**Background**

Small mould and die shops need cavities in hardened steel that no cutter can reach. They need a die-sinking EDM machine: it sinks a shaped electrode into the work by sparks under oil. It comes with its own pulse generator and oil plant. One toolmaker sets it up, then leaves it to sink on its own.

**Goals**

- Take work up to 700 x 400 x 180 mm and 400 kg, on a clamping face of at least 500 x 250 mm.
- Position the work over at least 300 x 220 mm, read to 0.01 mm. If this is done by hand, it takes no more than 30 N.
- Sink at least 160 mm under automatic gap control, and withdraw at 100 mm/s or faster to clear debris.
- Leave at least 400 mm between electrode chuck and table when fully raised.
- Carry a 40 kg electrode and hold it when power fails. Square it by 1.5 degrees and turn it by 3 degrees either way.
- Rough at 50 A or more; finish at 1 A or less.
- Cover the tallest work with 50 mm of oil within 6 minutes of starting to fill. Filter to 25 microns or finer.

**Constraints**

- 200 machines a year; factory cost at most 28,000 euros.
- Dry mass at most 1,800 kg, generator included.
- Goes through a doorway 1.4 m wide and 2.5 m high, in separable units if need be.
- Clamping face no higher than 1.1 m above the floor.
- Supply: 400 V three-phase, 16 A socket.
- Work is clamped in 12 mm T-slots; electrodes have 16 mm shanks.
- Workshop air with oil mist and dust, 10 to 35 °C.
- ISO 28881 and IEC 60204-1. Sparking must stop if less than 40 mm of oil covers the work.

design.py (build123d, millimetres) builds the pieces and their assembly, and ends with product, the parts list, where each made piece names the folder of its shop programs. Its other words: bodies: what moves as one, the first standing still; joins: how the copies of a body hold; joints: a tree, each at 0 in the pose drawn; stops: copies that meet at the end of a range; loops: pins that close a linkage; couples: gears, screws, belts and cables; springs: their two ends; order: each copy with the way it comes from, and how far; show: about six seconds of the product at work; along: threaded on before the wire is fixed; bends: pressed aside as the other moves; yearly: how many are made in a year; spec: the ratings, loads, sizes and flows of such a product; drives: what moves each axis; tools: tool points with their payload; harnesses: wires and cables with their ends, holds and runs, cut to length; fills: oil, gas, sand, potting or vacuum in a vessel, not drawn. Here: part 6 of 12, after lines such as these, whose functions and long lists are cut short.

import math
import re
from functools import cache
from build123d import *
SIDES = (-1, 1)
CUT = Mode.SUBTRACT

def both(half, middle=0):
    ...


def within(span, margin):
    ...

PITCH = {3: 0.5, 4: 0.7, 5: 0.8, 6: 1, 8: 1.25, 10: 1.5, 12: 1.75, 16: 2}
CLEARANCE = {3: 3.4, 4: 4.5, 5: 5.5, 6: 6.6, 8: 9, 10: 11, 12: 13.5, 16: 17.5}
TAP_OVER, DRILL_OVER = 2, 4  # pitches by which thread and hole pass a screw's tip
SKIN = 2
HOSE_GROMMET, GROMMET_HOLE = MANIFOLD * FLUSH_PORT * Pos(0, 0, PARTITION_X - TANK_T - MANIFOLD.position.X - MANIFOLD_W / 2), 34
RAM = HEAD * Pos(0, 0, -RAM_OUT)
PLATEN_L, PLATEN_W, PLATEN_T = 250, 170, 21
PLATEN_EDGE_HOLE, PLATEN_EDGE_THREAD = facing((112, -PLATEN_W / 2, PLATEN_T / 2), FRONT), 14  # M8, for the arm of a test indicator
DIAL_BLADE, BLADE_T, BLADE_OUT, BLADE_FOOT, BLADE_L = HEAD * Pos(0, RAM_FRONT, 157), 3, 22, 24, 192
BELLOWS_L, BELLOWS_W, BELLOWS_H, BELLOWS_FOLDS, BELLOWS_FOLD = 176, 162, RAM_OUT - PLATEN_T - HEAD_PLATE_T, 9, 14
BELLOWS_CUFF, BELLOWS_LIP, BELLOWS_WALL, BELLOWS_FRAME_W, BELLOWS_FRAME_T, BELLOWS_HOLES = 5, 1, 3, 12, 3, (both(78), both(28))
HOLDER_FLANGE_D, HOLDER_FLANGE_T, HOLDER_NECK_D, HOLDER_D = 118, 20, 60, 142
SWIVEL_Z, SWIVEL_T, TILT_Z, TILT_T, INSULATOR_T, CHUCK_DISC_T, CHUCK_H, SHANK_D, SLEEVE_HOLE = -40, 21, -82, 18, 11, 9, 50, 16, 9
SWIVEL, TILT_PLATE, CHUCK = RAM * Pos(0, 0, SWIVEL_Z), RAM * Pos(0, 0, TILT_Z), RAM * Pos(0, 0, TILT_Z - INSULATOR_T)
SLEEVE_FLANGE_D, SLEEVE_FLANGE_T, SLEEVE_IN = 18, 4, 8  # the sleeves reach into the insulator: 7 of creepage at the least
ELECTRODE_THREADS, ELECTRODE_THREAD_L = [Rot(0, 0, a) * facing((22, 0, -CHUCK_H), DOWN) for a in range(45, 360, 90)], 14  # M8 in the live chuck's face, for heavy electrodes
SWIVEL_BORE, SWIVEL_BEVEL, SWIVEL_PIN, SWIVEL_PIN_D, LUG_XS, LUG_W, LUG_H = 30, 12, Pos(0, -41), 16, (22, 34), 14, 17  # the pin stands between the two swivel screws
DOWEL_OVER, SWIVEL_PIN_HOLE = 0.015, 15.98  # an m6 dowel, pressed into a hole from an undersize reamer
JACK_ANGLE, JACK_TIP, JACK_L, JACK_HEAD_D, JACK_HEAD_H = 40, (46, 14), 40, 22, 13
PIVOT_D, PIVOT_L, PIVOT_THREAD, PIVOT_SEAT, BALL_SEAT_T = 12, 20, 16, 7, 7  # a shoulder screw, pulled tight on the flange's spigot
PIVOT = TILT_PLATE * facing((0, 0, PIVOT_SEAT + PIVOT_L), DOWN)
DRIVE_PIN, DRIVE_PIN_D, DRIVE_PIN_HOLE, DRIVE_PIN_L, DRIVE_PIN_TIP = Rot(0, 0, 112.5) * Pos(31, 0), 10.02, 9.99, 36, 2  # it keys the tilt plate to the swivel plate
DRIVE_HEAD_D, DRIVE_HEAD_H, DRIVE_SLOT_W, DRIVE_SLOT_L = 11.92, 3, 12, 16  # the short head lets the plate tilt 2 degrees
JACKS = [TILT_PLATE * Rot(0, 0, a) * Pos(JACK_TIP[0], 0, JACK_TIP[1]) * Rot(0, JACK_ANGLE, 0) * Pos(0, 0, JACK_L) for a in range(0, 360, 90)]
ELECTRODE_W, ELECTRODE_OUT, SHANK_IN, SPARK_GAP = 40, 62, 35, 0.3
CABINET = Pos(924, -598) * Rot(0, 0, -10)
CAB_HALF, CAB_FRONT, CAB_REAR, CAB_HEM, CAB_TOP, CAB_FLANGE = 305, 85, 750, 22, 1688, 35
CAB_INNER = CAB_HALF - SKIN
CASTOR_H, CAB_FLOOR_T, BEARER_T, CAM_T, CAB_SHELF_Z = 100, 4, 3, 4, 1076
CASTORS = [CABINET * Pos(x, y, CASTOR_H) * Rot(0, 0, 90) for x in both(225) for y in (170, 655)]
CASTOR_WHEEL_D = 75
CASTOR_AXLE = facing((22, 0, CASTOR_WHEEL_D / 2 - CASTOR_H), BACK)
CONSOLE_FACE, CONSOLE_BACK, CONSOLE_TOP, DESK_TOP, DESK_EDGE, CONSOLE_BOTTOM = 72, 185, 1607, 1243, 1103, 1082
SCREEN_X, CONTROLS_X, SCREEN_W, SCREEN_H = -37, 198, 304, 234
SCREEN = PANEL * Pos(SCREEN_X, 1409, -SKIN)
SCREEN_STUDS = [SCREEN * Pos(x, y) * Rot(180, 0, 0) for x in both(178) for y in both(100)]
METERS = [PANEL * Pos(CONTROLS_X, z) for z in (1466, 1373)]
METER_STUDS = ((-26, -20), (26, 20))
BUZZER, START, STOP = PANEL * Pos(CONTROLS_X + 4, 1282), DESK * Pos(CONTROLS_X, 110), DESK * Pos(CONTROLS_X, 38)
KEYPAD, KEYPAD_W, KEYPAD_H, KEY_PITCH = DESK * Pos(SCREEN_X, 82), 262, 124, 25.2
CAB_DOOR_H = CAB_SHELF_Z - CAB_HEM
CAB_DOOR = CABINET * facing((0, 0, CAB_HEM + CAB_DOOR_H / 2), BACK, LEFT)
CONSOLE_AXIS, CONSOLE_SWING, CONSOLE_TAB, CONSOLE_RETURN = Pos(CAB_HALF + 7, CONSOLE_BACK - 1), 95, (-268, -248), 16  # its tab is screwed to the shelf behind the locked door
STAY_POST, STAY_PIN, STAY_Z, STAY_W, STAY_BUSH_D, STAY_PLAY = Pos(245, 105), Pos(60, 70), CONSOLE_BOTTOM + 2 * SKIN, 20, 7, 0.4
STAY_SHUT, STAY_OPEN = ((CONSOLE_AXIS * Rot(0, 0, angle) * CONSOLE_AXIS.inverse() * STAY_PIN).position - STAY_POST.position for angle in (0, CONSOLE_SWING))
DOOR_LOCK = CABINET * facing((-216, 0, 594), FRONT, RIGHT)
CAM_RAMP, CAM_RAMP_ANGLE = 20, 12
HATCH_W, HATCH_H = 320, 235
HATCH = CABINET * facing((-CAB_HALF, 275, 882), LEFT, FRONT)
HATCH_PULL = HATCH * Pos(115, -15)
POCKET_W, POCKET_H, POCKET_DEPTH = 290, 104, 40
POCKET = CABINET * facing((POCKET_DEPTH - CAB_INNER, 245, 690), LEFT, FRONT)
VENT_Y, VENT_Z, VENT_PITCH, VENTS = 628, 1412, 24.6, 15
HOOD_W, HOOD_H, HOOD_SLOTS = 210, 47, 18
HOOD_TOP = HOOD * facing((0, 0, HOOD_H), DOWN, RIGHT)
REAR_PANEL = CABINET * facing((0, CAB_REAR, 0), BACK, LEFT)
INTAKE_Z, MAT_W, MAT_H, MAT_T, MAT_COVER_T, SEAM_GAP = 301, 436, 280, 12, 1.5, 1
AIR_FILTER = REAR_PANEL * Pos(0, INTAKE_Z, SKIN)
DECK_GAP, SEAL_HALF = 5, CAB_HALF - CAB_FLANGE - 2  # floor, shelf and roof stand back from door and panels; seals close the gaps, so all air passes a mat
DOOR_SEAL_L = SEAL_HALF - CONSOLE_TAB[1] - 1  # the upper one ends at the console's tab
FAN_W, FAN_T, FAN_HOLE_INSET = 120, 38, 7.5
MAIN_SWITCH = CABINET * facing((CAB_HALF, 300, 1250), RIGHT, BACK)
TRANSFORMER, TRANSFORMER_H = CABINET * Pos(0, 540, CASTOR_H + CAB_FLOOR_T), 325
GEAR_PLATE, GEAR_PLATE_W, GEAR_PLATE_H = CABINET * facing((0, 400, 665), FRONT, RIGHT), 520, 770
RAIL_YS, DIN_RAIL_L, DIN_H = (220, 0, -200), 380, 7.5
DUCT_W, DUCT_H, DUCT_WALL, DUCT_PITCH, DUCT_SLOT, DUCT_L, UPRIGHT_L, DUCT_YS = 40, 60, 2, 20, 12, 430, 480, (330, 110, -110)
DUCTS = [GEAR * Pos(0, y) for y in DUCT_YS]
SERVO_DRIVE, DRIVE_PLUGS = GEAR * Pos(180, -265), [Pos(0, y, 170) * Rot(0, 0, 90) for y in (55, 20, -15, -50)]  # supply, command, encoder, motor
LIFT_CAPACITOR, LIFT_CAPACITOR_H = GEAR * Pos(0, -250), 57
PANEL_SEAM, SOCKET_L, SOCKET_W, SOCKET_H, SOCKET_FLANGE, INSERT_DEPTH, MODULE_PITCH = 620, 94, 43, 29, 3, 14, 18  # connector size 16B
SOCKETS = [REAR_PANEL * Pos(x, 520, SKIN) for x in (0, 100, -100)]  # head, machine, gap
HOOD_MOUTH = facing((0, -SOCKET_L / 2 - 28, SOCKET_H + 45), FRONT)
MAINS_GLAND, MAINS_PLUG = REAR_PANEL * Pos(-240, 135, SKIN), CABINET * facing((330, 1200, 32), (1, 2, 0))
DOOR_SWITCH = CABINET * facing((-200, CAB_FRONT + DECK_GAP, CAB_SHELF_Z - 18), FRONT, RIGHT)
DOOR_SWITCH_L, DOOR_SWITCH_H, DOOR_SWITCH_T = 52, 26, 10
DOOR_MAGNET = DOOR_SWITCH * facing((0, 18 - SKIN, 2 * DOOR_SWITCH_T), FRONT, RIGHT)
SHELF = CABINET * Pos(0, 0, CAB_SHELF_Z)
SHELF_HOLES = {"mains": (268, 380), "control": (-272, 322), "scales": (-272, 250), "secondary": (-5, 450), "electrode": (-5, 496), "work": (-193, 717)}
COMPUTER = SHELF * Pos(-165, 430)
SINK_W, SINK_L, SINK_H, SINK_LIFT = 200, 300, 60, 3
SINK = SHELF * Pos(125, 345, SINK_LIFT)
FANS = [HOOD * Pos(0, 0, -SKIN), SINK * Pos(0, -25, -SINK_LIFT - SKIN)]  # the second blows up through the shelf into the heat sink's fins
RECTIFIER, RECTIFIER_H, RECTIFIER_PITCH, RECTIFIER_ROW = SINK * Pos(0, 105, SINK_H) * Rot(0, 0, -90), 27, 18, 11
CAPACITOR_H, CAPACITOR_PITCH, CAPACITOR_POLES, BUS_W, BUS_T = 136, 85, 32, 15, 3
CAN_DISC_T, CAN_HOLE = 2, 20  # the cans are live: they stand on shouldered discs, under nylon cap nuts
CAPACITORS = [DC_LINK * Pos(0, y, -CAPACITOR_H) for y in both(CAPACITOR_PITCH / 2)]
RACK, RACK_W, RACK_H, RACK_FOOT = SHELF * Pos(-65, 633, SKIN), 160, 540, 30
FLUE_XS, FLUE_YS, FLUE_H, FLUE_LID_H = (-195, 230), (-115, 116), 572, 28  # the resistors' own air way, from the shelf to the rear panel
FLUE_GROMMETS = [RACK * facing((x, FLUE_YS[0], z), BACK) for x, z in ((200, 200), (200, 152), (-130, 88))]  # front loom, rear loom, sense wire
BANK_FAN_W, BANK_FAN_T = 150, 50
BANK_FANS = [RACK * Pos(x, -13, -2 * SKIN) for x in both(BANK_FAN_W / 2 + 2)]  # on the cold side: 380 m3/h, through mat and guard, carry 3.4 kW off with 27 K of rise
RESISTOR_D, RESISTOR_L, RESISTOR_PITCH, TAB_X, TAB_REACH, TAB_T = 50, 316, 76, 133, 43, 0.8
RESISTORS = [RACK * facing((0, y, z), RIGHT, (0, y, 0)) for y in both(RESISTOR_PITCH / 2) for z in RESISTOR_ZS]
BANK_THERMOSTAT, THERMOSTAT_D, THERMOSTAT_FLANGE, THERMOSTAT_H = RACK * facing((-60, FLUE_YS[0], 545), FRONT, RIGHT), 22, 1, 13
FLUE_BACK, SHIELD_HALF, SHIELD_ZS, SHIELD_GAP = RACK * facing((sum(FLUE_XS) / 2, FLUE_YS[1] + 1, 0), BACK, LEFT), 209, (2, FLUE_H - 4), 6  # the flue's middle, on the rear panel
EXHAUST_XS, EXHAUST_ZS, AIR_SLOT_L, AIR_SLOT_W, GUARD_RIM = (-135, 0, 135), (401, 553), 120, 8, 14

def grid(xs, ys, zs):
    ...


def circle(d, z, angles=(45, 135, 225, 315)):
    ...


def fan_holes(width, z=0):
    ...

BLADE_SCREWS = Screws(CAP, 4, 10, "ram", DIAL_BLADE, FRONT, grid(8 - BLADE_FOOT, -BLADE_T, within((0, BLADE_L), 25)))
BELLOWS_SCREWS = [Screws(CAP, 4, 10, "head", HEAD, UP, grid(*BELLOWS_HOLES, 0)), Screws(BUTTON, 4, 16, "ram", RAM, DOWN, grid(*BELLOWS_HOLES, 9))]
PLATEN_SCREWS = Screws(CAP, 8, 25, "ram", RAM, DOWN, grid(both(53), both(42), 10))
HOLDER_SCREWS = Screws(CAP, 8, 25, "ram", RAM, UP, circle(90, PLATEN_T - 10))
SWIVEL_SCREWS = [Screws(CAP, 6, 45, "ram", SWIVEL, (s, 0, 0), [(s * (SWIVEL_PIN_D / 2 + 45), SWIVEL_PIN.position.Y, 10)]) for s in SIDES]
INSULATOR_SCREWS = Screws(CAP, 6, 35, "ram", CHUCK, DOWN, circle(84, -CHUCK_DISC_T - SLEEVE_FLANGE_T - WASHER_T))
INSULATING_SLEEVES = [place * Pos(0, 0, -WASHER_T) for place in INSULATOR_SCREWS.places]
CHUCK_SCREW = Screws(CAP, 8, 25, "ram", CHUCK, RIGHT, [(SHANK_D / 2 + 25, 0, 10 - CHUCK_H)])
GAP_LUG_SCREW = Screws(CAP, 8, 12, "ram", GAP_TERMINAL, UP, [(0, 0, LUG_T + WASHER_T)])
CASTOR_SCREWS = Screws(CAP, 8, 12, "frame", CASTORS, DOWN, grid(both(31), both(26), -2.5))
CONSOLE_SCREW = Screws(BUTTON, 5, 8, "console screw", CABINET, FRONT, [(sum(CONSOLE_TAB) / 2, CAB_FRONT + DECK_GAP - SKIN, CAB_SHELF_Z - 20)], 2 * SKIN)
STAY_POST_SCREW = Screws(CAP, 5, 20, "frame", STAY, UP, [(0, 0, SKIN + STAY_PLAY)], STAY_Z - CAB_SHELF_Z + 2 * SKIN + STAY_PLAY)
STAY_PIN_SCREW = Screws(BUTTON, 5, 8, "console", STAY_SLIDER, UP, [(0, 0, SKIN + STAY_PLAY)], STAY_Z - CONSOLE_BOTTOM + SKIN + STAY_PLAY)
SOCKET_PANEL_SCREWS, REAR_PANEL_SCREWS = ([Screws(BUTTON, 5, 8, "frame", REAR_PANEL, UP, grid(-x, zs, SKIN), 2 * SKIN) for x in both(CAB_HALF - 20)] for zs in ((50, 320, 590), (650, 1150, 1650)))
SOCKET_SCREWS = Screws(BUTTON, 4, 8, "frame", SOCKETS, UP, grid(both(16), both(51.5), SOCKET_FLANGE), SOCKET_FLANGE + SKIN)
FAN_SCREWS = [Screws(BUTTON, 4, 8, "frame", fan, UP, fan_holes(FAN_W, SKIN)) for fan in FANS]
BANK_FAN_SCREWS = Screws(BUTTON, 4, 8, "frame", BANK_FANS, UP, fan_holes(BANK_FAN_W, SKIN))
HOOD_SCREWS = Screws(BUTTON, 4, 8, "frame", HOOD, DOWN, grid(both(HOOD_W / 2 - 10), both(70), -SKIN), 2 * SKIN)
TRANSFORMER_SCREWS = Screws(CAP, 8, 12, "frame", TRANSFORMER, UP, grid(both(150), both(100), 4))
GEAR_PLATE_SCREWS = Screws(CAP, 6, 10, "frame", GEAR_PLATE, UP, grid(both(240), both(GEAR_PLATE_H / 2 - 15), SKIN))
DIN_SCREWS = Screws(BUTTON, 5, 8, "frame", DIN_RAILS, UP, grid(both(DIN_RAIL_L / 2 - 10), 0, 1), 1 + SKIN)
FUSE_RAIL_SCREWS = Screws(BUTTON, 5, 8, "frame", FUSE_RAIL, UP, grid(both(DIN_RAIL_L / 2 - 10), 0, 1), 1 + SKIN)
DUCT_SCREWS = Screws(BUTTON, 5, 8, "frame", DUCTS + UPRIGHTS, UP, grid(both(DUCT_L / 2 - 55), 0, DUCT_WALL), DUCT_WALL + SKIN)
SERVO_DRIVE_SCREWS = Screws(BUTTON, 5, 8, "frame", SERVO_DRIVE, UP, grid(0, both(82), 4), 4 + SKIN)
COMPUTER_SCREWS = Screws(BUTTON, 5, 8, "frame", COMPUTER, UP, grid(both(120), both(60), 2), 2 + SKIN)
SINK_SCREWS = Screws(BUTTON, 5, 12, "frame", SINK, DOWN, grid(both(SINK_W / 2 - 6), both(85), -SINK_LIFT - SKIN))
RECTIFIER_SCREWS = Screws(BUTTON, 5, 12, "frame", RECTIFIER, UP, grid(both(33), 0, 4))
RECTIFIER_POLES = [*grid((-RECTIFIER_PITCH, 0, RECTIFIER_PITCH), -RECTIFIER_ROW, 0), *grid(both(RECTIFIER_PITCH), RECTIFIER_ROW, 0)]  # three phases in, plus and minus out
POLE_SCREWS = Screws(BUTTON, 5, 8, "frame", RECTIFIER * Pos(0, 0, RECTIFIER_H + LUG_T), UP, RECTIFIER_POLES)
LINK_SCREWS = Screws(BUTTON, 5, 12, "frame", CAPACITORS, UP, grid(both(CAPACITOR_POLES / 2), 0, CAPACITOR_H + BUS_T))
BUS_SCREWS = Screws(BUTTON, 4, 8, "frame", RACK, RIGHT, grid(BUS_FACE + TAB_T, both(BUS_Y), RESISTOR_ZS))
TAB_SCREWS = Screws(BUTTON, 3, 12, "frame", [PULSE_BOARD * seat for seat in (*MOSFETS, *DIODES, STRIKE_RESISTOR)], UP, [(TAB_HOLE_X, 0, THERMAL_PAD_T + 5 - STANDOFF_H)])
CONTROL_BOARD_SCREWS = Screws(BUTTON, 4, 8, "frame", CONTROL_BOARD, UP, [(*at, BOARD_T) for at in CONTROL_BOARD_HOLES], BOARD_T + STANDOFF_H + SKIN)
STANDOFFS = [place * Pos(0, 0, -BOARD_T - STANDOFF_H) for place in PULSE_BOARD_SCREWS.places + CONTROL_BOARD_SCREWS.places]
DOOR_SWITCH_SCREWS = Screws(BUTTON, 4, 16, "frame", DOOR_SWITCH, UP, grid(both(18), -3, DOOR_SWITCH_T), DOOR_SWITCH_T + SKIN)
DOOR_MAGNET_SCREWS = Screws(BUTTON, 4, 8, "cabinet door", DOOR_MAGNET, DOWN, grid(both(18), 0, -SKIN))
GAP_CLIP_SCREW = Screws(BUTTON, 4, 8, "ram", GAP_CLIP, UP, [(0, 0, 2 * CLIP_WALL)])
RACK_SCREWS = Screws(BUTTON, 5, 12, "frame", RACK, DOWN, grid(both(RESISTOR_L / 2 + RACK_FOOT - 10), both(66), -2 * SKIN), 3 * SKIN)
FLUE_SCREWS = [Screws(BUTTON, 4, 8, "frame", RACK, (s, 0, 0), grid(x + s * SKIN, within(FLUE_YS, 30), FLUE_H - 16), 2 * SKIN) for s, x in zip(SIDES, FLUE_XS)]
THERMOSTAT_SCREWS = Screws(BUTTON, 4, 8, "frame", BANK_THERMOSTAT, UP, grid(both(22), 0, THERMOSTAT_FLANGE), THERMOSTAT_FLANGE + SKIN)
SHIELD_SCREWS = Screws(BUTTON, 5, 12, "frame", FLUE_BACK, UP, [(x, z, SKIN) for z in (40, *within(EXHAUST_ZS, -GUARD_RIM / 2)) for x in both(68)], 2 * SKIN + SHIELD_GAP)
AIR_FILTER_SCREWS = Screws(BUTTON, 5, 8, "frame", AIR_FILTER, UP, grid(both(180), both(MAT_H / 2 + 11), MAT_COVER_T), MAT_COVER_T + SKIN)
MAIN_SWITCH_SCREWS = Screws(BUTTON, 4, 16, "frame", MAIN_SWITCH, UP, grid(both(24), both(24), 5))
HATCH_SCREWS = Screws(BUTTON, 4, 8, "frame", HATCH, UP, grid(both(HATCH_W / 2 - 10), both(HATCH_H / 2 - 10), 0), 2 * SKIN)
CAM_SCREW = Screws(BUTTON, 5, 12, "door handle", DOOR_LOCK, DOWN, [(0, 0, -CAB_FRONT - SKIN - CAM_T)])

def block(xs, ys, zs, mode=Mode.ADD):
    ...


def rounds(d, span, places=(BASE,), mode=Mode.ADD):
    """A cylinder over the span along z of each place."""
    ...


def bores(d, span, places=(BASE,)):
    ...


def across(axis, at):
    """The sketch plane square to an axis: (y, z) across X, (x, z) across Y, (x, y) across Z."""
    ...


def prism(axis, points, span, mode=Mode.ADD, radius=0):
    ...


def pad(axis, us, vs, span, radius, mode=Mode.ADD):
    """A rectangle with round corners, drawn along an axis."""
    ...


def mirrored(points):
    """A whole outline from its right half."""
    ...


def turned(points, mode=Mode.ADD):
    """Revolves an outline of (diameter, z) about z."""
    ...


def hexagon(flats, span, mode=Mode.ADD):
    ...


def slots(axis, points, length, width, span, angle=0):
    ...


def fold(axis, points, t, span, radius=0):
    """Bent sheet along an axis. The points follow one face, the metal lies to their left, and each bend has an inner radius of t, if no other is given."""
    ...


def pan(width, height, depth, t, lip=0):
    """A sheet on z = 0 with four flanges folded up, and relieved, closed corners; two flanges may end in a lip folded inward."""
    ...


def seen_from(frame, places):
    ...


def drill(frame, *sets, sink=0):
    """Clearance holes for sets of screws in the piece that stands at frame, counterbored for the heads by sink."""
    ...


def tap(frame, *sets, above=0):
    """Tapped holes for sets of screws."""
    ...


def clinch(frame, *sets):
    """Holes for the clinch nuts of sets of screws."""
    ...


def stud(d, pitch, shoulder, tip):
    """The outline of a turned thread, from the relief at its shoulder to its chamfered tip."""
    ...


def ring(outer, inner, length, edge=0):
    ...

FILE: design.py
def make_dial_blade():
    with BuildPart() as blade:
        fold("Z", [(BLADE_T / 2, -BLADE_OUT), (BLADE_T / 2, 0), (-BLADE_FOOT, 0)], BLADE_T, (0, BLADE_L))
        drill(DIAL_BLADE, BLADE_SCREWS)
    return blade.part


def bellows_plate(inset, span, mode=Mode.ADD):
    block(both(BELLOWS_L / 2 - inset), both(BELLOWS_W / 2 - inset), span, mode)


def make_bellows():
    steps, folded = 2 * BELLOWS_FOLDS, BELLOWS_H - 2 * BELLOWS_CUFF
    with BuildPart() as bellows:
        for wall, lip, mode in ((0, 0, Mode.ADD), (BELLOWS_WALL, BELLOWS_LIP, CUT)):
            insets = [2 * (wall + BELLOWS_FOLD * (k % 2)) for k in range(steps + 1)]
            add(Solid.make_loft([Wire.make_rect(BELLOWS_L - inset, BELLOWS_W - inset, across("Z", BELLOWS_CUFF + folded * k / steps)) for k, inset in enumerate(insets)], ruled=True), mode=mode)
            for cuff in ((lip, BELLOWS_CUFF), (BELLOWS_H - BELLOWS_CUFF, BELLOWS_H - lip)):
                bellows_plate(wall, cuff, mode)
        bellows_plate(BELLOWS_WALL + 1 + BELLOWS_FRAME_W, (0, BELLOWS_H), CUT)
        for z in (0, BELLOWS_H - BELLOWS_LIP):
            bores(CLEARANCE[4], (0, BELLOWS_LIP), grid(*BELLOWS_HOLES, z))
    return bellows.part


def make_bellows_frame():
    with BuildPart() as frame:
        bellows_plate(BELLOWS_WALL + 1, (0, BELLOWS_FRAME_T))
        bellows_plate(BELLOWS_WALL + 1 + BELLOWS_FRAME_W, (0, BELLOWS_FRAME_T), CUT)
        bores(4, (0, BELLOWS_FRAME_T), grid(*BELLOWS_HOLES, 0))
    return frame.part


# ---------------------------------------------------------------- platen and electrode holder
def make_platen():
    with BuildPart() as platen:
        pad("Z", both(PLATEN_L / 2), both(PLATEN_W / 2), (0, PLATEN_T), 4)
        drill(RAM, PLATEN_SCREWS, HOLDER_SCREWS, BELLOWS_SCREWS[1], sink=10)
        tap(RAM, GAP_CLIP_SCREW)
        bores(8, (-PLATEN_EDGE_THREAD - (DRILL_OVER - TAP_OVER) * PITCH[8], 0), [PLATEN_EDGE_HOLE])
    return platen.part

def make_holder_flange():
    spigot, end = SWIVEL_BORE - 0.05, TILT_Z + PIVOT_SEAT + PIVOT_L
    with BuildPart() as flange:
        turned([(0, 0), (HOLDER_FLANGE_D - 1, 0), (HOLDER_FLANGE_D, -0.5), (HOLDER_FLANGE_D, 1 - HOLDER_FLANGE_T), (HOLDER_FLANGE_D - 2, -HOLDER_FLANGE_T),
                (HOLDER_NECK_D, -HOLDER_FLANGE_T), (HOLDER_NECK_D, SWIVEL_Z), (spigot, SWIVEL_Z), (spigot, end + 1), (spigot - 2, end), (0, end)])
        bores(SWIVEL_PIN_HOLE, (-HOLDER_FLANGE_T, 0), [SWIVEL_PIN])
        bores(10, (-PIVOT_THREAD - DRILL_OVER * PITCH[10], 0), seen_from(RAM, [PIVOT]))
        tap(RAM, HOLDER_SCREWS)
    return flange.part


def swivel_blank():
    """As turned, with a boss of which the two lugs are left."""
    boss = HOLDER_D - 2 * SWIVEL_BEVEL
    with BuildPart() as blank:
        turned([(SWIVEL_BORE, LUG_H), (boss, LUG_H), (boss, 0), (HOLDER_D, -SWIVEL_BEVEL * math.tan(math.radians(JACK_ANGLE))), (HOLDER_D, -SWIVEL_T), (SWIVEL_BORE, -SWIVEL_T)])
    return blank.part


def make_swivel_plate():
    with BuildPart() as plate:
        add(swivel_blank())
        bores(HOLDER_D, (0, LUG_H))
        for s in SIDES:
            pad("Z", [s * x for x in LUG_XS], both(LUG_W / 2, SWIVEL_PIN.position.Y), (0, LUG_H), 2)
        bores(8, (-JACK_L, 0), seen_from(SWIVEL, JACKS))
        bores(DRIVE_PIN_HOLE, (-SWIVEL_T, 0), [DRIVE_PIN])
        tap(SWIVEL, *SWIVEL_SCREWS)
    return plate.part


def drive_slot():
    with BuildSketch() as outline:
        with Locations(DRIVE_PIN):
            SlotOverall(DRIVE_SLOT_L, DRIVE_SLOT_W)
    return outline.sketch


def tilt_blank():
    cone_d, seat = lambda z: 2 * (JACK_TIP[0] + (JACK_TIP[1] - z) / math.tan(math.radians(JACK_ANGLE))), PIVOT_SEAT + BALL_SEAT_T
    with BuildPart() as blank:
        turned([(26, 0), (HOLDER_D, 0), (HOLDER_D, 5), (cone_d(5), 5), (cone_d(TILT_T), TILT_T), (PIVOT_D + 2, TILT_T), (PIVOT_D + 2, seat), (26, seat)])
    return blank.part


def make_tilt_plate():
    """Hangs on a spherical washer; the four tilt screws bear on its cone, and the drive pin in its slot keeps it from turning."""
    with BuildPart() as plate:
        add(tilt_blank())
        extrude(drive_slot(), TILT_T, mode=CUT)
        tap(TILT_PLATE, INSULATOR_SCREWS)
    return plate.part


def make_drive_pin(stock=0):
    shank = DRIVE_PIN_D + stock
    with BuildPart() as pin:
        turned([(0, 0), (DRIVE_HEAD_D - 1.5, 0), (DRIVE_HEAD_D, 0.75), (DRIVE_HEAD_D, DRIVE_HEAD_H), (shank, DRIVE_HEAD_H), (shank, DRIVE_PIN_L - 2 - 2 * stock), (DRIVE_PIN_D - 1, DRIVE_PIN_L), (0, DRIVE_PIN_L)])
    return pin.part


def make_pivot_screw():
    with BuildPart() as screw:
        turned([(0, -PIVOT_THREAD), (10, -PIVOT_THREAD), (10, 0), (PIVOT_D - 0.03, 0), (PIVOT_D - 0.03, PIVOT_L), (18, PIVOT_L), (18, PIVOT_L + 9), (0, PIVOT_L + 9)])
        hexagon(6, (PIVOT_L + 4, PIVOT_L + 9), CUT)
    return screw.part


JACK_FLUTES = circle(JACK_HEAD_D + 2, 0, range(0, 360, 20))


def make_tilt_screw():
    with BuildPart() as screw:
        turned([(0, -JACK_L), *reversed(stud(8, PITCH[8], 0, -JACK_L)), (JACK_HEAD_D, 0), (JACK_HEAD_D, JACK_HEAD_H - 1), (JACK_HEAD_D - 2, JACK_HEAD_H), (0, JACK_HEAD_H)])
        bores(3, (0, JACK_HEAD_H), JACK_FLUTES)
    return screw.part


def make_insulator():
    with BuildPart() as disc:
        add(ring(HOLDER_D, 24, INSULATOR_T))
        bores(SLEEVE_HOLE, (-INSULATOR_SCREWS.length, 0), seen_from(CHUCK, INSULATING_SLEEVES))
    return disc.part


def make_insulating_sleeve():
    end = -SLEEVE_FLANGE_T - CHUCK_DISC_T - SLEEVE_IN
    with BuildPart() as sleeve:
        turned([(6.2, 0), (SLEEVE_FLANGE_D, 0), (SLEEVE_FLANGE_D, -SLEEVE_FLANGE_T), (SLEEVE_HOLE - 0.1, -SLEEVE_FLANGE_T), (SLEEVE_HOLE - 0.1, end), (6.2, end)])
    return sleeve.part


def make_electrode_chuck():
    with BuildPart() as chuck:
        turned([(0, 0), (HOLDER_D, 0), (HOLDER_D, -CHUCK_DISC_T), (52, -CHUCK_DISC_T), (52, 20 - CHUCK_H), (62, 20 - CHUCK_H), (62, -CHUCK_H), (0, -CHUCK_H)])
        bores(SHANK_D + 0.05, (-CHUCK_H, SHANK_IN - CHUCK_H))
        bores(SLEEVE_HOLE, (-CHUCK_DISC_T - SLEEVE_FLANGE_T, 0), seen_from(CHUCK, INSULATING_SLEEVES))
        bores(8, (-ELECTRODE_THREAD_L - TAP_OVER * PITCH[8], 0), ELECTRODE_THREADS)
        tap(CHUCK, CHUCK_SCREW, GAP_LUG_SCREW)
    return chuck.part


def make_electrode():
    with BuildPart() as electrode:
        rounds(SHANK_D, (-ELECTRODE_OUT, SHANK_IN))
        pad("Z", both(ELECTRODE_W / 2), both(ELECTRODE_W / 2), (-ELECTRODE_OUT, ELECTRODE_W - ELECTRODE_OUT), 5)
    return electrode.part


# ---------------------------------------------------------------- cabinet
BAND_BOTTOM = CONSOLE_TOP + 4


def cabinet_side():
    """The right side, notched for the console, with flanges for the door, the console and the rear panel."""
    bend, edge, notch = 2 * SKIN, CAB_HALF - CAB_FLANGE, CONSOLE_BOTTOM - 2
    prism("X", [(CAB_FRONT + bend, CAB_HEM), (CAB_REAR - bend, CAB_HEM), (CAB_REAR - bend, CAB_TOP), (CONSOLE_FACE, CAB_TOP), (CONSOLE_FACE, BAND_BOTTOM), (CONSOLE_BACK + bend, BAND_BOTTOM), (CONSOLE_BACK + bend, notch), (CAB_FRONT + bend, notch)], (CAB_INNER, CAB_HALF))
    for y, span in ((CAB_FRONT, (CAB_HEM, notch)), (CONSOLE_BACK, (notch + 3, BAND_BOTTOM - 3))):
        fold("Z", [(edge, y), (CAB_HALF, y), (CAB_HALF, y + 10)], SKIN, span)
    fold("Z", [(CAB_HALF, CAB_REAR - 10), (CAB_HALF, CAB_REAR), (edge, CAB_REAR)], SKIN, (CAB_HEM, CAB_TOP))
    slots("X", [(VENT_Y, VENT_Z + (k - VENTS // 2) * VENT_PITCH) for k in range(VENTS)], 66, 7, (CAB_INNER, CAB_HALF))
    clinch(CABINET, SOCKET_PANEL_SCREWS[1], REAR_PANEL_SCREWS[1])


def make_cabinet_right():
    with BuildPart() as side:
        cabinet_side()
        bores(12, both(5), seen_from(CABINET, [MAIN_SWITCH]))
        drill(CABINET, MAIN_SWITCH_SCREWS)
    return side.part


def make_cabinet_left():
    with BuildPart() as side:
        cabinet_side()
        mirror(about=Plane.YZ, mode=Mode.REPLACE)
        with Locations(*seen_from(CABINET, [HATCH])):
            block(both(HATCH_W / 2 + 1.5), both(HATCH_H / 2 + 1.5), both(5), CUT)
        with Locations(*seen_from(CABINET, [POCKET])):
            block(both(POCKET_W / 2 - SKIN), both(POCKET_H / 2 - SKIN), both(5, POCKET_DEPTH), CUT)
    return side.part


def make_cabinet_roof():
    with BuildPart() as roof:
        fold("X", [(CAB_REAR - DECK_GAP, -25), (CAB_REAR - DECK_GAP, 0), (CONSOLE_FACE, 0), (CONSOLE_FACE, BAND_BOTTOM - CAB_TOP), (CONSOLE_FACE + 25, BAND_BOTTOM - CAB_TOP)], SKIN, both(CAB_INNER))
        frame = CABINET * Pos(0, 0, CAB_TOP)
        bores(FAN_W - 5, both(5), seen_from(frame, FANS[:1]))
        drill(frame, FAN_SCREWS[0], HOOD_SCREWS)
    return roof.part


def deck(t, apron=35):
    """A floor between the sides, with its top on z = 0 and its front and rear edges folded down."""
    front, rear = within((CAB_FRONT, CAB_REAR), DECK_GAP)
    fold("X", [(rear, -35), (rear, 0), (front, 0), (front, -apron)], t, both(CAB_INNER))


def make_cabinet_floor():
    with BuildPart() as floor:
        deck(CAB_FLOOR_T, CASTOR_H + CAB_FLOOR_T - CAB_HEM)
        tap(CABINET * Pos(0, 0, CASTOR_H + CAB_FLOOR_T), CASTOR_SCREWS, TRANSFORMER_SCREWS)
    return floor.part


def make_cabinet_shelf():
    with BuildPart() as plate:
        deck(SKIN)
        bores(FAN_W - 5, (0, SKIN), seen_from(SHELF, FANS[1:]))
        bores(BANK_FAN_W - 5, (0, SKIN), seen_from(SHELF, BANK_FANS))
        bores(GROMMET_HOLE, (-SKIN, 0), SHELF_HOLES.values())
        bores(CAN_HOLE, (-CAN_DISC_T - SKIN, 0), seen_from(SHELF, CAPACITORS))
        drill(SHELF, SINK_SCREWS, RACK_SCREWS, FAN_SCREWS[1], BANK_FAN_SCREWS)
        clinch(SHELF, COMPUTER_SCREWS, CONTROL_BOARD_SCREWS, DOOR_SWITCH_SCREWS, CONSOLE_SCREW, STAY_POST_SCREW)
    return plate.part


def make_plate_bearer():
    with BuildPart() as bearer:
        fold("X", [(15, -25), (15, 0), (-15, 0)], BEARER_T, both(CAB_INNER))
        tap(GEAR_PLATE * Pos(0, GEAR_PLATE_H / 2 - 15), GEAR_PLATE_SCREWS)
    return bearer.part


def make_socket_panel():
    with BuildPart() as panel:
        pad("Z", both(CAB_INNER), (CAB_HEM, PANEL_SEAM - SEAM_GAP / 2), (0, SKIN), 3)
        slots("Z", [(x, INTAKE_Z + 16 * k) for x in (-150, 0, 150) for k in range(-8, 9)], AIR_SLOT_L, AIR_SLOT_W, (0, SKIN))  # air inlet
        with Locations(*seen_from(REAR_PANEL, SOCKETS)):
            block(both(17.5), both(43), (-SKIN, 0), CUT)
        bores(20.5, (-SKIN, 0), seen_from(REAR_PANEL, [MAINS_GLAND]))
        drill(REAR_PANEL, *SOCKET_PANEL_SCREWS)
        clinch(REAR_PANEL, SOCKET_SCREWS, AIR_FILTER_SCREWS)
    return panel.part


def make_rear_panel():
    frame = REAR_PANEL.inverse() * FLUE_BACK
    with BuildPart() as panel:
        pad("Z", both(CAB_INNER), (PANEL_SEAM + SEAM_GAP / 2, CAB_TOP), (0, SKIN), 3)
        slots("Z", [frame * Pos(x, z + AIR_SLOT_W / 2) for x in EXHAUST_XS for z in range(*EXHAUST_ZS, 12)], AIR_SLOT_L, AIR_SLOT_W, (0, SKIN))  # the resistors' air leaves here
        drill(REAR_PANEL, *REAR_PANEL_SCREWS, SHIELD_SCREWS)
    return panel.part


def make_mat(length, width, t):
    with BuildPart() as mat:
        block(both(length / 2), both(width / 2), (0, t))
    return mat.part


def make_air_filter_cover():
    """Holds the mat on the outside of the air inlet, where it is changed with the cabinet shut."""
    w, h = MAT_W / 2 + MAT_COVER_T, MAT_H / 2 + MAT_COVER_T
    with BuildPart() as cover:
        fold("X", mirrored([(-h - 17, 0), (-h, 0), (-h, MAT_T)]), MAT_COVER_T, both(MAT_W / 2))
        fold("Y", mirrored([(-w, 1), (-w, MAT_T)]), MAT_COVER_T, both(MAT_H / 2))
        with BuildSketch(across("Z", MAT_T)):
            with GridLocations(140, 134, 3, 2):
                RectangleRounded(132, 126, 5)
        extrude(amount=MAT_COVER_T, mode=CUT)
        drill(AIR_FILTER, AIR_FILTER_SCREWS)
    return cover.part


def make_door_seal():
    """It grips an edge of the door, which lies on z = 0 with its outside toward y, and its bulb presses on the floor's or the shelf's flange."""
    with BuildPart() as seal:
        pad("X", (-6, 2), (-8, DECK_GAP + 1.5), both(DOOR_SEAL_L / 2), 1)
        block(both(DOOR_SEAL_L / 2), both(SKIN / 2), (-8, 0), CUT)
    return seal.part


def make_trunk_socket():
    """Its two levers catch over the ribs of the hood."""
    side = SOCKET_W / 2
    with BuildPart() as socket:
        pad("Z", both(side), both(57), (0, SOCKET_FLANGE), 4)
        pad("Z", both(side), both(SOCKET_L / 2), (0, SOCKET_H), 5)
        block(both(17), both(2 * MODULE_PITCH + 3), (-INSERT_DEPTH, 0))
        for s in SIDES:
            prism("Y", [(s * (side + x), SOCKET_H + z) for x, z in ((0, -18), (4, -18), (4, 12), (2.5, 12), (1.5, 8), (2.1, 8), (2.1, -12), (0, -12))], both(25))
        drill(SOCKETS[0], SOCKET_SCREWS)
    return socket.part


def make_trunk_plug():
    with BuildPart() as hood:
        prism("X", [(-SOCKET_L / 2, SOCKET_H), (SOCKET_L / 2, SOCKET_H), (SOCKET_L / 2, SOCKET_H + 50), (20, SOCKET_H + 72), (-SOCKET_L / 2, SOCKET_H + 72)], both(SOCKET_W / 2))
        fillet(hood.edges().filter_by(lambda edge: edge.center().Z > SOCKET_H + 1), 4)
        block(both(SOCKET_W / 2 + 2), both(25), (SOCKET_H + 4, SOCKET_H + 8))
        rounds(40, (-28, 0), [HOOD_MOUTH])  # conduit fitting
    return hood.part


def make_door_switch():
    with BuildPart() as switch:
        pad("Z", both(DOOR_SWITCH_L / 2), both(DOOR_SWITCH_H / 2), (0, DOOR_SWITCH_T), 3)
        drill(DOOR_SWITCH, DOOR_SWITCH_SCREWS)
    return switch.part


def make_door_magnet():
    with BuildPart() as magnet:
        pad("Z", both(DOOR_SWITCH_L / 2), both(7), (0, DOOR_SWITCH_H), 3)
        tap(DOOR_MAGNET, DOOR_MAGNET_SCREWS)
    return magnet.part


def make_fan_hood():
    with BuildPart() as hood:
        pan(HOOD_W, HOOD_W, HOOD_H, SKIN, 18)
        clinch(HOOD_TOP, HOOD_SCREWS)
        slots("Y", [((k - (HOOD_SLOTS - 1) / 2) * 7.7, 23) for k in range(HOOD_SLOTS)], 28, 4, both(HOOD_W / 2), 90)
    return hood.part


def make_side_pocket():
    with BuildPart() as pocket:
        pan(POCKET_W, POCKET_H, POCKET_DEPTH, SKIN)
    return pocket.part


def make_side_hatch():
    with BuildPart() as hatch:
        pad("Z", both(HATCH_W / 2), both(HATCH_H / 2), (-SKIN, 0), 2)
        with Locations(*seen_from(HATCH, [HATCH_PULL])):
            block(both(11), both(38), both(5), CUT)
        drill(HATCH, HATCH_SCREWS)
    return hatch.part


def make_hatch_frame():
    with BuildPart() as frame:
        pad("Z", both(HATCH_W / 2 + 14), both(HATCH_H / 2 + 14), (-2 * SKIN, -SKIN), 4)
        pad("Z", both(HATCH_W / 2 - 20), both(HATCH_H / 2 - 20), (-2 * SKIN, -SKIN), 6, CUT)
        clinch(HATCH, HATCH_SCREWS)
    return frame.part


def make_hatch_pull():
    with BuildPart() as pull:
        pad("Z", both(14), both(42), (0, 2), 3)
        block(both(11), both(38), (-16, 0))
        for s in SIDES:
            prism("Y", [(s * 11, -SKIN), (s * 11.6, -SKIN), (s * 11, -8)], both(10))  # barbs
        pad("Z", both(9), both(36), (-14, 2), 3, CUT)
    return pull.part


def make_cabinet_door():
    with BuildPart() as door:
        pan(2 * CAB_HALF, CAB_DOOR_H, CAB_FRONT, SKIN)
        with Locations(*seen_from(CAB_DOOR, [DOOR_LOCK])):
            block(both(13), (-112, 16), both(5), CUT)
        drill(CAB_DOOR, DOOR_MAGNET_SCREWS)
    return door.part


def make_door_hinge_pin_half():
    with BuildPart() as half:
        turned([(0, -40), (12, -40), (12, 0), (7, 0), (7, 28), (0, 28)])
        block((-7, -3), (2, 22), (-40, 0))
    return half.part


def make_door_hinge_socket_half():
    with BuildPart() as half:
        rounds(12, (0, 40))
        block((-7, -3), (-22, -2), (0, 40))
        bores(7.2, (0, 30))
    return half.part


def make_door_lock():
    with BuildPart() as case:
        pad("Z", both(17), (-117, 21), (0, 4), 3)
        block(both(13), (-112, 16), (-20, 0))
        for s in SIDES:
            prism("Y", [(s * 13, -SKIN), (s * 13.6, -SKIN), (s * 13, -10)], (-70, -30))  # spring clips
        rounds(18, (4, 6), [(0, -96)])
        block(both(1), (-101, -91), (2, 6), CUT)  # keyway
        bores(10.1, (-20, 4))
    return case.part


def make_door_handle():
    with BuildPart() as handle:
        pad("Z", both(10), (-78, 14), (4, 10), 4)
        rounds(10, (-CAB_FRONT - SKIN, 4))
        block(both(3.5), both(3.5), (-CAB_FRONT - SKIN - CAM_T, -CAB_FRONT - SKIN))
        tap(DOOR_LOCK, CAM_SCREW)
    return handle.part


def make_door_cam():
    """Its leading edge is bent back as a ramp, which draws the door in against its seals."""
    edge = Vector(10, 0) + Vector(CAM_RAMP, 0).rotate(Axis.Z, -CAM_RAMP_ANGLE)
    with BuildPart() as cam:
        fold("X", [(edge.X, edge.Y), (10, 0), (-10, 0)], CAM_T, (-72, 12))
        corners = cam.edges().filter_by(lambda corner: abs(corner.length - CAM_T) < 0.01)
        fillet(corners, 5)
        block(both(3.6), both(3.6), (-CAM_T, 0), CUT)
    return cam.part


CONSOLE_SECTION = [(CONSOLE_FACE, CONSOLE_TOP), (CONSOLE_FACE, DESK_TOP), (0, DESK_EDGE), (0, CONSOLE_BOTTOM)]


def make_console():
    tab = CAB_FRONT + DECK_GAP - SKIN
    with BuildPart() as console:
        fold("X", [(CONSOLE_BACK - 5, CONSOLE_TOP), *CONSOLE_SECTION, (CAB_FRONT, CONSOLE_BOTTOM)], SKIN, both(CAB_INNER))
        fold("X", [(CAB_FRONT - 10, CONSOLE_BOTTOM), (tab, CONSOLE_BOTTOM), (tab, CAB_SHELF_Z - 30)], SKIN, CONSOLE_TAB)
        drill(CABINET, CONSOLE_SCREW)
        clinch(CABINET, STAY_PIN_SCREW)
        with Locations(*seen_from(CABINET, [SCREEN])):
            block(both(SCREEN_W / 2), both(SCREEN_H / 2), both(5), CUT)
        with Locations(*seen_from(CABINET, [KEYPAD])):
            block(both(21), both(7), both(5), CUT)  # the keypad's plug passes
        bores(22.5, both(5), seen_from(CABINET, [BUZZER, START, STOP]))  # 22 hole
        bores(49, both(5), seen_from(CABINET, METERS))
        bores(CLEARANCE[3], both(5), seen_from(CABINET, [meter * Pos(stud) for meter in METERS for stud in METER_STUDS]))
    return console.part


def console_cheek():
    back = CONSOLE_BACK - 2 * SKIN
    prism("X", [(back, CONSOLE_TOP), *CONSOLE_SECTION, (back, CONSOLE_BOTTOM)], (CAB_INNER, CAB_HALF))
    fold("Z", [(CAB_HALF, CONSOLE_BACK - 10), (CAB_HALF, CONSOLE_BACK), (CAB_HALF - CONSOLE_RETURN, CONSOLE_BACK)], SKIN, (CONSOLE_BOTTOM, CONSOLE_TOP))


def make_console_cheek_right():
    with BuildPart() as cheek:
        console_cheek()
    return cheek.part


def make_console_cheek_left():
    with BuildPart() as cheek:
        console_cheek()
        mirror(about=Plane.YZ, mode=Mode.REPLACE)
    return cheek.part


def make_console_stay():
    """The end of its slot stops the console before the cables are taut."""
    width, start, end = STAY_BUSH_D + STAY_PLAY, 160, round(STAY_OPEN.length + STAY_BUSH_D / 2, 1)
    with BuildPart() as stay:
        pad("Z", (-STAY_W / 2, end + 8), both(STAY_W / 2), (0, SKIN), 8)
        bores(width, (0, SKIN))
        slots("Z", [((start + end) / 2, 0)], end - start, width, (0, SKIN))
    return stay.part


def make_stay_bush(foot):
    with BuildPart() as bush:
        turned([(5.2, -foot), (14, -foot), (14, 0), (STAY_BUSH_D, 0), (STAY_BUSH_D, SKIN + STAY_PLAY), (5.2, SKIN + STAY_PLAY)])
    return bush.part


def make_monitor():
    with BuildPart() as monitor:
        block(both(168), both(135), (-42, 0))
        block(both(186), both(115), (-3, 0))
        bores(CLEARANCE[6], (0, 3), seen_from(SCREEN, SCREEN_STUDS))
        bores(8.5, (0, 1.5), seen_from(SCREEN, SCREEN_STUDS))
    return monitor.part


def make_meter_case():
    with BuildPart() as case:
        pad("Z", both(34), both(29), (0, 12), 2)
        block(both(34), (-5, 29), (3, 12), CUT)
        rounds(7, (12, 13), [(0, -13)])  # zero screw
        rounds(48, (-36, 0))
        rounds(3, (-12, 0), METER_STUDS)
    return case.part


def make_meter_window():
    with BuildPart() as window:
        pad("Z", both(34), (-5, 29), (3, 12), 2)
        with Locations((0, -15)), PolarLocations(35, 11, 50, 88):
            block(both(2), both(0.25), (11.7, 12), CUT)
    return window.part


def make_keypad():
    columns = [(k - 4.5) * KEY_PITCH for k in range(10)]
    keys = [*grid(columns, 43, 0), *grid(columns[:4], (15, -15, -45), 0), *grid(columns[7:], (15, -5, -25, -45), 0), (columns[5], 15, 0), *grid(columns[4:7], -15, 0), *grid(columns[5:7], -45, 0)]
    with BuildPart() as keypad:
        pad("Z", both(KEYPAD_W / 2), both(KEYPAD_H / 2), (0, 1.5), 2)
        with BuildSketch(across("Z", 1.5)):
            with Locations(*keys):
                RectangleRounded(18, 16, 2.5)
        extrude(amount=1.5)
    return keypad.part


def make_button_barrel():
    with BuildPart() as barrel:
        turned([(0, -20), (21, -20), (22, -17), (21, -17), (21, -15), (22, -15), (22, 0), (29.5, 0), (29.5, 8), (27, 11), (22.5, 11), (22.5, 2), (0, 2)])
    return barrel.part


def make_stop_head():
    with BuildPart() as head:
        turned([(0, 7), (22.4, 7), (22.4, 20), (32, 22), (32, 34), (26, 38), (0, 39)])
    return head.part


def make_contact_block():
    with BuildPart() as contacts:
        block(both(15), both(19), (-48, -14))
        turned([(0, -20), (22.1, -20), (22.1, -16.9), (21.2, -16.9), (22.1, -15.1), (22.1, -14), (0, -14)], CUT)  # its lip catches behind the barrel's collar
    return contacts.part


def make_buzzer():
    with BuildPart() as buzzer:
        turned([(0, -42), (22, -42), (22, 0), (32, 0), (32, 10), (28, 13), (0, 13)])
        bores(2.5, (10, 13), circle(14, 0, range(0, 360, 60)))
    return buzzer.part


def make_castor_fork():
    with BuildPart() as fork:
        pad("Z", both(39), both(34), (-2.5, 0), 5)
        rounds(54, (-18, -2.5))
        for s in SIDES:
            prism("Y", [(-20, -18), (12, -72), (32, -72), (20, -18)], (s * 14.5, s * 17))
        rounds(8, both(17), [CASTOR_AXLE])
        drill(CASTORS[0], CASTOR_SCREWS)
    return fork.part


def make_castor_wheel():
    with BuildPart() as wheel:
        rounds(CASTOR_WHEEL_D, both(12.5))
        fillet(wheel.edges().filter_by(GeomType.CIRCLE), 5)
        rounds(20, both(14.4))
        bores(8.1, both(15))
    return wheel.part


def make_fan_frame(width, depth):
    with BuildPart() as frame:
        pad("Z", both(width / 2), both(width / 2), (-depth, 0), 5)
        bores(width - 5, (-depth, 0))
        rounds(56, (-5, 0))
        with PolarLocations(0, 4):
            block((0, width / 2 - 1), both(3), (-5, 0))
        rounds(8, (8 - depth, -5))
        bores(4, (-10, 0), fan_holes(width))
    return frame.part


def make_fan_rotor(width, depth):
    blade = width / 2 - 30
    with BuildPart() as rotor:
        rounds(56, (3 - depth, -6))
        with Locations((0, 0, -1 - depth / 2)), PolarLocations(24 + blade / 2, 5):
            Box(blade, 32, 1.5, rotation=(40, 0, 0))
        bores(8.1, (8 - depth, -6))
    return rotor.part


def make_main_switch():
    with BuildPart() as body:
        pad("Z", both(30), both(30), (-56, -SKIN), 4)
        bores(8.1, (-22, 0))
        tap(MAIN_SWITCH, MAIN_SWITCH_SCREWS)
    return body.part


def make_switch_plate():
    with BuildPart() as plate:
        pad("Z", both(32), both(32), (0, 5), 4)
        bores(8.1, (0, 5))
        drill(MAIN_SWITCH, MAIN_SWITCH_SCREWS)
    return plate.part


def make_switch_knob():
    with BuildPart() as knob:
        turned([(0, -22), (8, -22), (8, 5), (40, 5), (38, 12), (0, 12)])
        pad("Z", both(6), (-20, 26), (12, 28), 4)
    return knob.part


def make_transformer():
    with BuildPart() as transformer:
        for x in both(150):
            block(both(20, x), both(112), (0, 4))
        block(both(180), both(45), (4, 300))
        for x in (-125, 0, 125):
            pad("Z", both(58, x), both(80), (65, 240), 25)
        block(both(150), both(18), (300, TRANSFORMER_H))  # terminal strip
        drill(TRANSFORMER, TRANSFORMER_SCREWS)
    return transformer.part


def make_gear_plate():
    with BuildPart() as plate:
        pad("Z", both(GEAR_PLATE_W / 2), both(GEAR_PLATE_H / 2), (0, SKIN), 4)
        drill(GEAR_PLATE, GEAR_PLATE_SCREWS)
        bores(CLEARANCE[8], (-SKIN, 0), seen_from(GEAR_PLATE, [LIFT_CAPACITOR]))
        clinch(GEAR_PLATE, DIN_SCREWS, FUSE_RAIL_SCREWS, DUCT_SCREWS, SERVO_DRIVE_SCREWS)
    return plate.part


def make_din_rail(length):
    with BuildPart() as rail:  # 35 x 7.5
        prism("X", mirrored([(13.5, 0), (13.5, DIN_H - 1), (17.5, DIN_H - 1), (17.5, DIN_H), (12.5, DIN_H), (12.5, 1)]), both(length / 2))
        bores(CLEARANCE[5], (0, 1), grid(both(length / 2 - 10), 0, 0))
    return rail.part


def make_duct(length, tees=()):
    """Its fingers end in barbs for the lid; on one side they are broken out where other ducts meet it."""
    side, inner = DUCT_W / 2, DUCT_W / 2 - DUCT_WALL
    with BuildPart() as duct:
        prism("X", mirrored([(side, 0), (side, DUCT_H - 3), (side + 0.5, DUCT_H - 3), (side, DUCT_H), (inner, DUCT_H), (inner, DUCT_WALL)]), both(length / 2))
        with GridLocations(DUCT_PITCH, 1, 2 * math.ceil(length / 2 / DUCT_PITCH) - 1, 1):
            block(both(DUCT_SLOT / 2), both(DUCT_W), (10, DUCT_H), CUT)
        for x in tees:
            block(both(inner, x), (inner, DUCT_W), (DUCT_WALL, DUCT_H), CUT)
        drill(DUCTS[0], DUCT_SCREWS)
    return duct.part


def make_duct_lid(length):
    side = DUCT_W / 2
    with BuildPart() as cover:
        prism("X", mirrored([(side + 1.8, 1.5), (side + 1.8, -5), (side + 0.6, -5), (side, -3), (side + 0.6, -3), (side + 0.6, 0)]), both(length / 2))
    return cover.part

def make_din_device(width, height, depth):
    """A case with terminal shoulders, whose claws snap behind the lips of the rail."""
    shoulder = DIN_H + 0.7 * depth
    with BuildPart() as device:
        prism("X", mirrored([(17.5, DIN_H), (17.5, DIN_H - 1), (17, DIN_H - 1), (17.5, 4), (height / 2, 4), (height / 2, shoulder), (22.5, shoulder), (22.5, DIN_H + depth)]), both(width / 2))
    return device.part


def make_servo_drive():
    with BuildPart() as drive:
        block(both(20), both(88), (0, 4))
        block(both(20), both(75), (4, 150))
        with Locations(*DRIVE_PLUGS):
            block(both(14), both(9), (-20, 0))
        drill(SERVO_DRIVE, SERVO_DRIVE_SCREWS)
    return drive.part


def make_lift_capacitor():
    with BuildPart() as can:
        turned([(0, -11), (8, -11), (8, 0), (30, 0), (30, LIFT_CAPACITOR_H), (0, LIFT_CAPACITOR_H)])
        for x in both(6):
            block(both(0.4, x), both(3.15), (LIFT_CAPACITOR_H, LIFT_CAPACITOR_H + 9))  # tags
    return can.part


def make_computer():
    with BuildPart() as computer:
        block(both(130), both(80), (0, 2))
        block(both(110), both(80), (2, 62))
        with GridLocations(12, 1, 17, 1):
            block(both(4), both(80), (50, 62), CUT)  # cooling fins
        drill(COMPUTER, COMPUTER_SCREWS)
    return computer.part


def make_heat_sink():
    with BuildPart() as sink:
        block(both(SINK_W / 2), both(SINK_L / 2), (0, SINK_H))
        with GridLocations(11, 1, 16, 1):
            block(both(4), both(SINK_L / 2), (0, SINK_H - 12), CUT)
        tap(SINK, SINK_SCREWS, RECTIFIER_SCREWS, TAB_SCREWS)
        bores(4, (-9, 0), seen_from(SINK, STANDOFFS[:6]))
    return sink.part


def make_rectifier():
    with BuildPart() as bridge:
        pad("Z", both(40), both(20), (0, 4), 4)
        block(both(26), both(20), (4, 24))
        rounds(10, (24, RECTIFIER_H), RECTIFIER_POLES)
        tap(RECTIFIER, POLE_SCREWS)
        drill(RECTIFIER, RECTIFIER_SCREWS)
    return bridge.part


def make_capacitor():
    with BuildPart() as can:
        turned([(0, -16), (12, -16), (12, 0), (76, 0), (76, 128), (72, 130), (0, 130)])
        rounds(13, (130, CAPACITOR_H), grid(both(CAPACITOR_POLES / 2), 0, 0))  # screw terminals
        tap(CAPACITORS[0], LINK_SCREWS)
    return can.part


def make_capacitor_insulator():
    with BuildPart() as disc:
        rounds(80, (-CAN_DISC_T, 0))
        rounds(CAN_HOLE - 0.4, (0.3 - CAN_DISC_T - SKIN, 0))
        bores(12.4, (-CAN_DISC_T - SKIN, 0))
    return disc.part


def make_capacitor_nut():
    with BuildPart() as nut:
        rounds(30, (0, 3))
        hexagon(19, (0, 18))
        bores(12, (0, 15))
    return nut.part


def make_resistor():
    with BuildPart() as resistor:
        rounds(RESISTOR_D, both(RESISTOR_L / 2 - 8))
        rounds(30, both(RESISTOR_L / 2))
        rounds(6, both(RESISTOR_L / 2 + 10))  # tie rod
        block((0, TAB_REACH), both(6), both(TAB_T / 2, -TAB_X))  # lug for the bus bar
        block((0, TAB_REACH), both(3.15), both(TAB_T / 2, TAB_X))  # push-on tab
        drill(RESISTORS[0], BUS_SCREWS)
    return resistor.part


def make_rack_side():
    inner = RESISTOR_L / 2
    with BuildPart() as side:
        fold("Y", [(inner, RACK_H), (inner, 0), (inner + RACK_FOOT, 0)], SKIN, both(RACK_W / 2))
        bores(CLEARANCE[6], (inner, inner + SKIN), seen_from(RACK, RESISTORS))
        clinch(RACK, RACK_SCREWS)
    return side.part


def make_flue():
    """Walls the resistors off from computer, boards and capacitors; the heat shield on the rear panel is its fourth wall, and the rack stands on its feet."""
    (left, right), (front, rear) = FLUE_XS, FLUE_YS
    with BuildPart() as flue:
        fold("Z", [(left, rear), (left, front), (right, front), (right, rear)], SKIN, (SKIN, FLUE_H - SKIN))
        block(within(FLUE_XS, 3 * SKIN), (front, front + SKIN), both(SKIN))
        fold("Y", [(left, 10), (left, -SKIN), (-RESISTOR_L / 2, -SKIN)], SKIN, (front + 25, rear))
        fold("Y", [(RESISTOR_L / 2, -SKIN), (right, -SKIN), (right, 10)], SKIN, (front + 25, rear))
        bores(GROMMET_HOLE, (0, SKIN), seen_from(RACK, FLUE_GROMMETS))
        drill(RACK, RACK_SCREWS)
        bores(THERMOSTAT_D + 1, (-SKIN, 0), seen_from(RACK, [BANK_THERMOSTAT]))
        clinch(RACK, *FLUE_SCREWS, THERMOSTAT_SCREWS)
    return flue.part


def make_flue_lid():
    (left, right), hem = FLUE_XS, FLUE_H - FLUE_LID_H
    with BuildPart() as cover:
        fold("Y", [(left, hem), (left, FLUE_H), (right, FLUE_H), (right, hem)], SKIN, FLUE_YS)
        drill(RACK, *FLUE_SCREWS)
    return cover.part


def make_bank_thermostat():
    with BuildPart() as thermostat:
        pad("Z", both(28), both(14), (0, THERMOSTAT_FLANGE), 8)
        rounds(THERMOSTAT_D, (-8, THERMOSTAT_H))  # its cap stands in the flue's air
        drill(BANK_THERMOSTAT, THERMOSTAT_SCREWS)
    return thermostat.part


def make_heat_shield():
    """Bright sheet that stands off the rear panel, and takes the resistors' radiant heat in its place."""
    with BuildPart() as shield:
        pad("Z", both(SHIELD_HALF), SHIELD_ZS, (-SKIN, 0), 3)
        for x in EXHAUST_XS:
            pad("Z", both(AIR_SLOT_L / 2, x), EXHAUST_ZS, (-SKIN, 0), 4, CUT)
        clinch(FLUE_BACK * Pos(0, 0, -SHIELD_GAP), SHIELD_SCREWS)
    return shield.part


def make_outlet_guard():
    with BuildPart() as guard:
        block(both(SHIELD_HALF), within(EXHAUST_ZS, -GUARD_RIM), (-SHIELD_GAP, 0))
        block(both(SHIELD_HALF - GUARD_RIM), EXHAUST_ZS, (-SHIELD_GAP, 0), CUT)
        with Locations((0, sum(EXHAUST_ZS) / 2, -SHIELD_GAP / 2)):
            with GridLocations(1, 3, 1, 50):
                Box(2 * SHIELD_HALF, 1, 1)
            with GridLocations(65, 1, 5, 1):
                Box(2, EXHAUST_ZS[1] - EXHAUST_ZS[0], 3)  # cross rods
        drill(FLUE_BACK, SHIELD_SCREWS)
    return guard.part
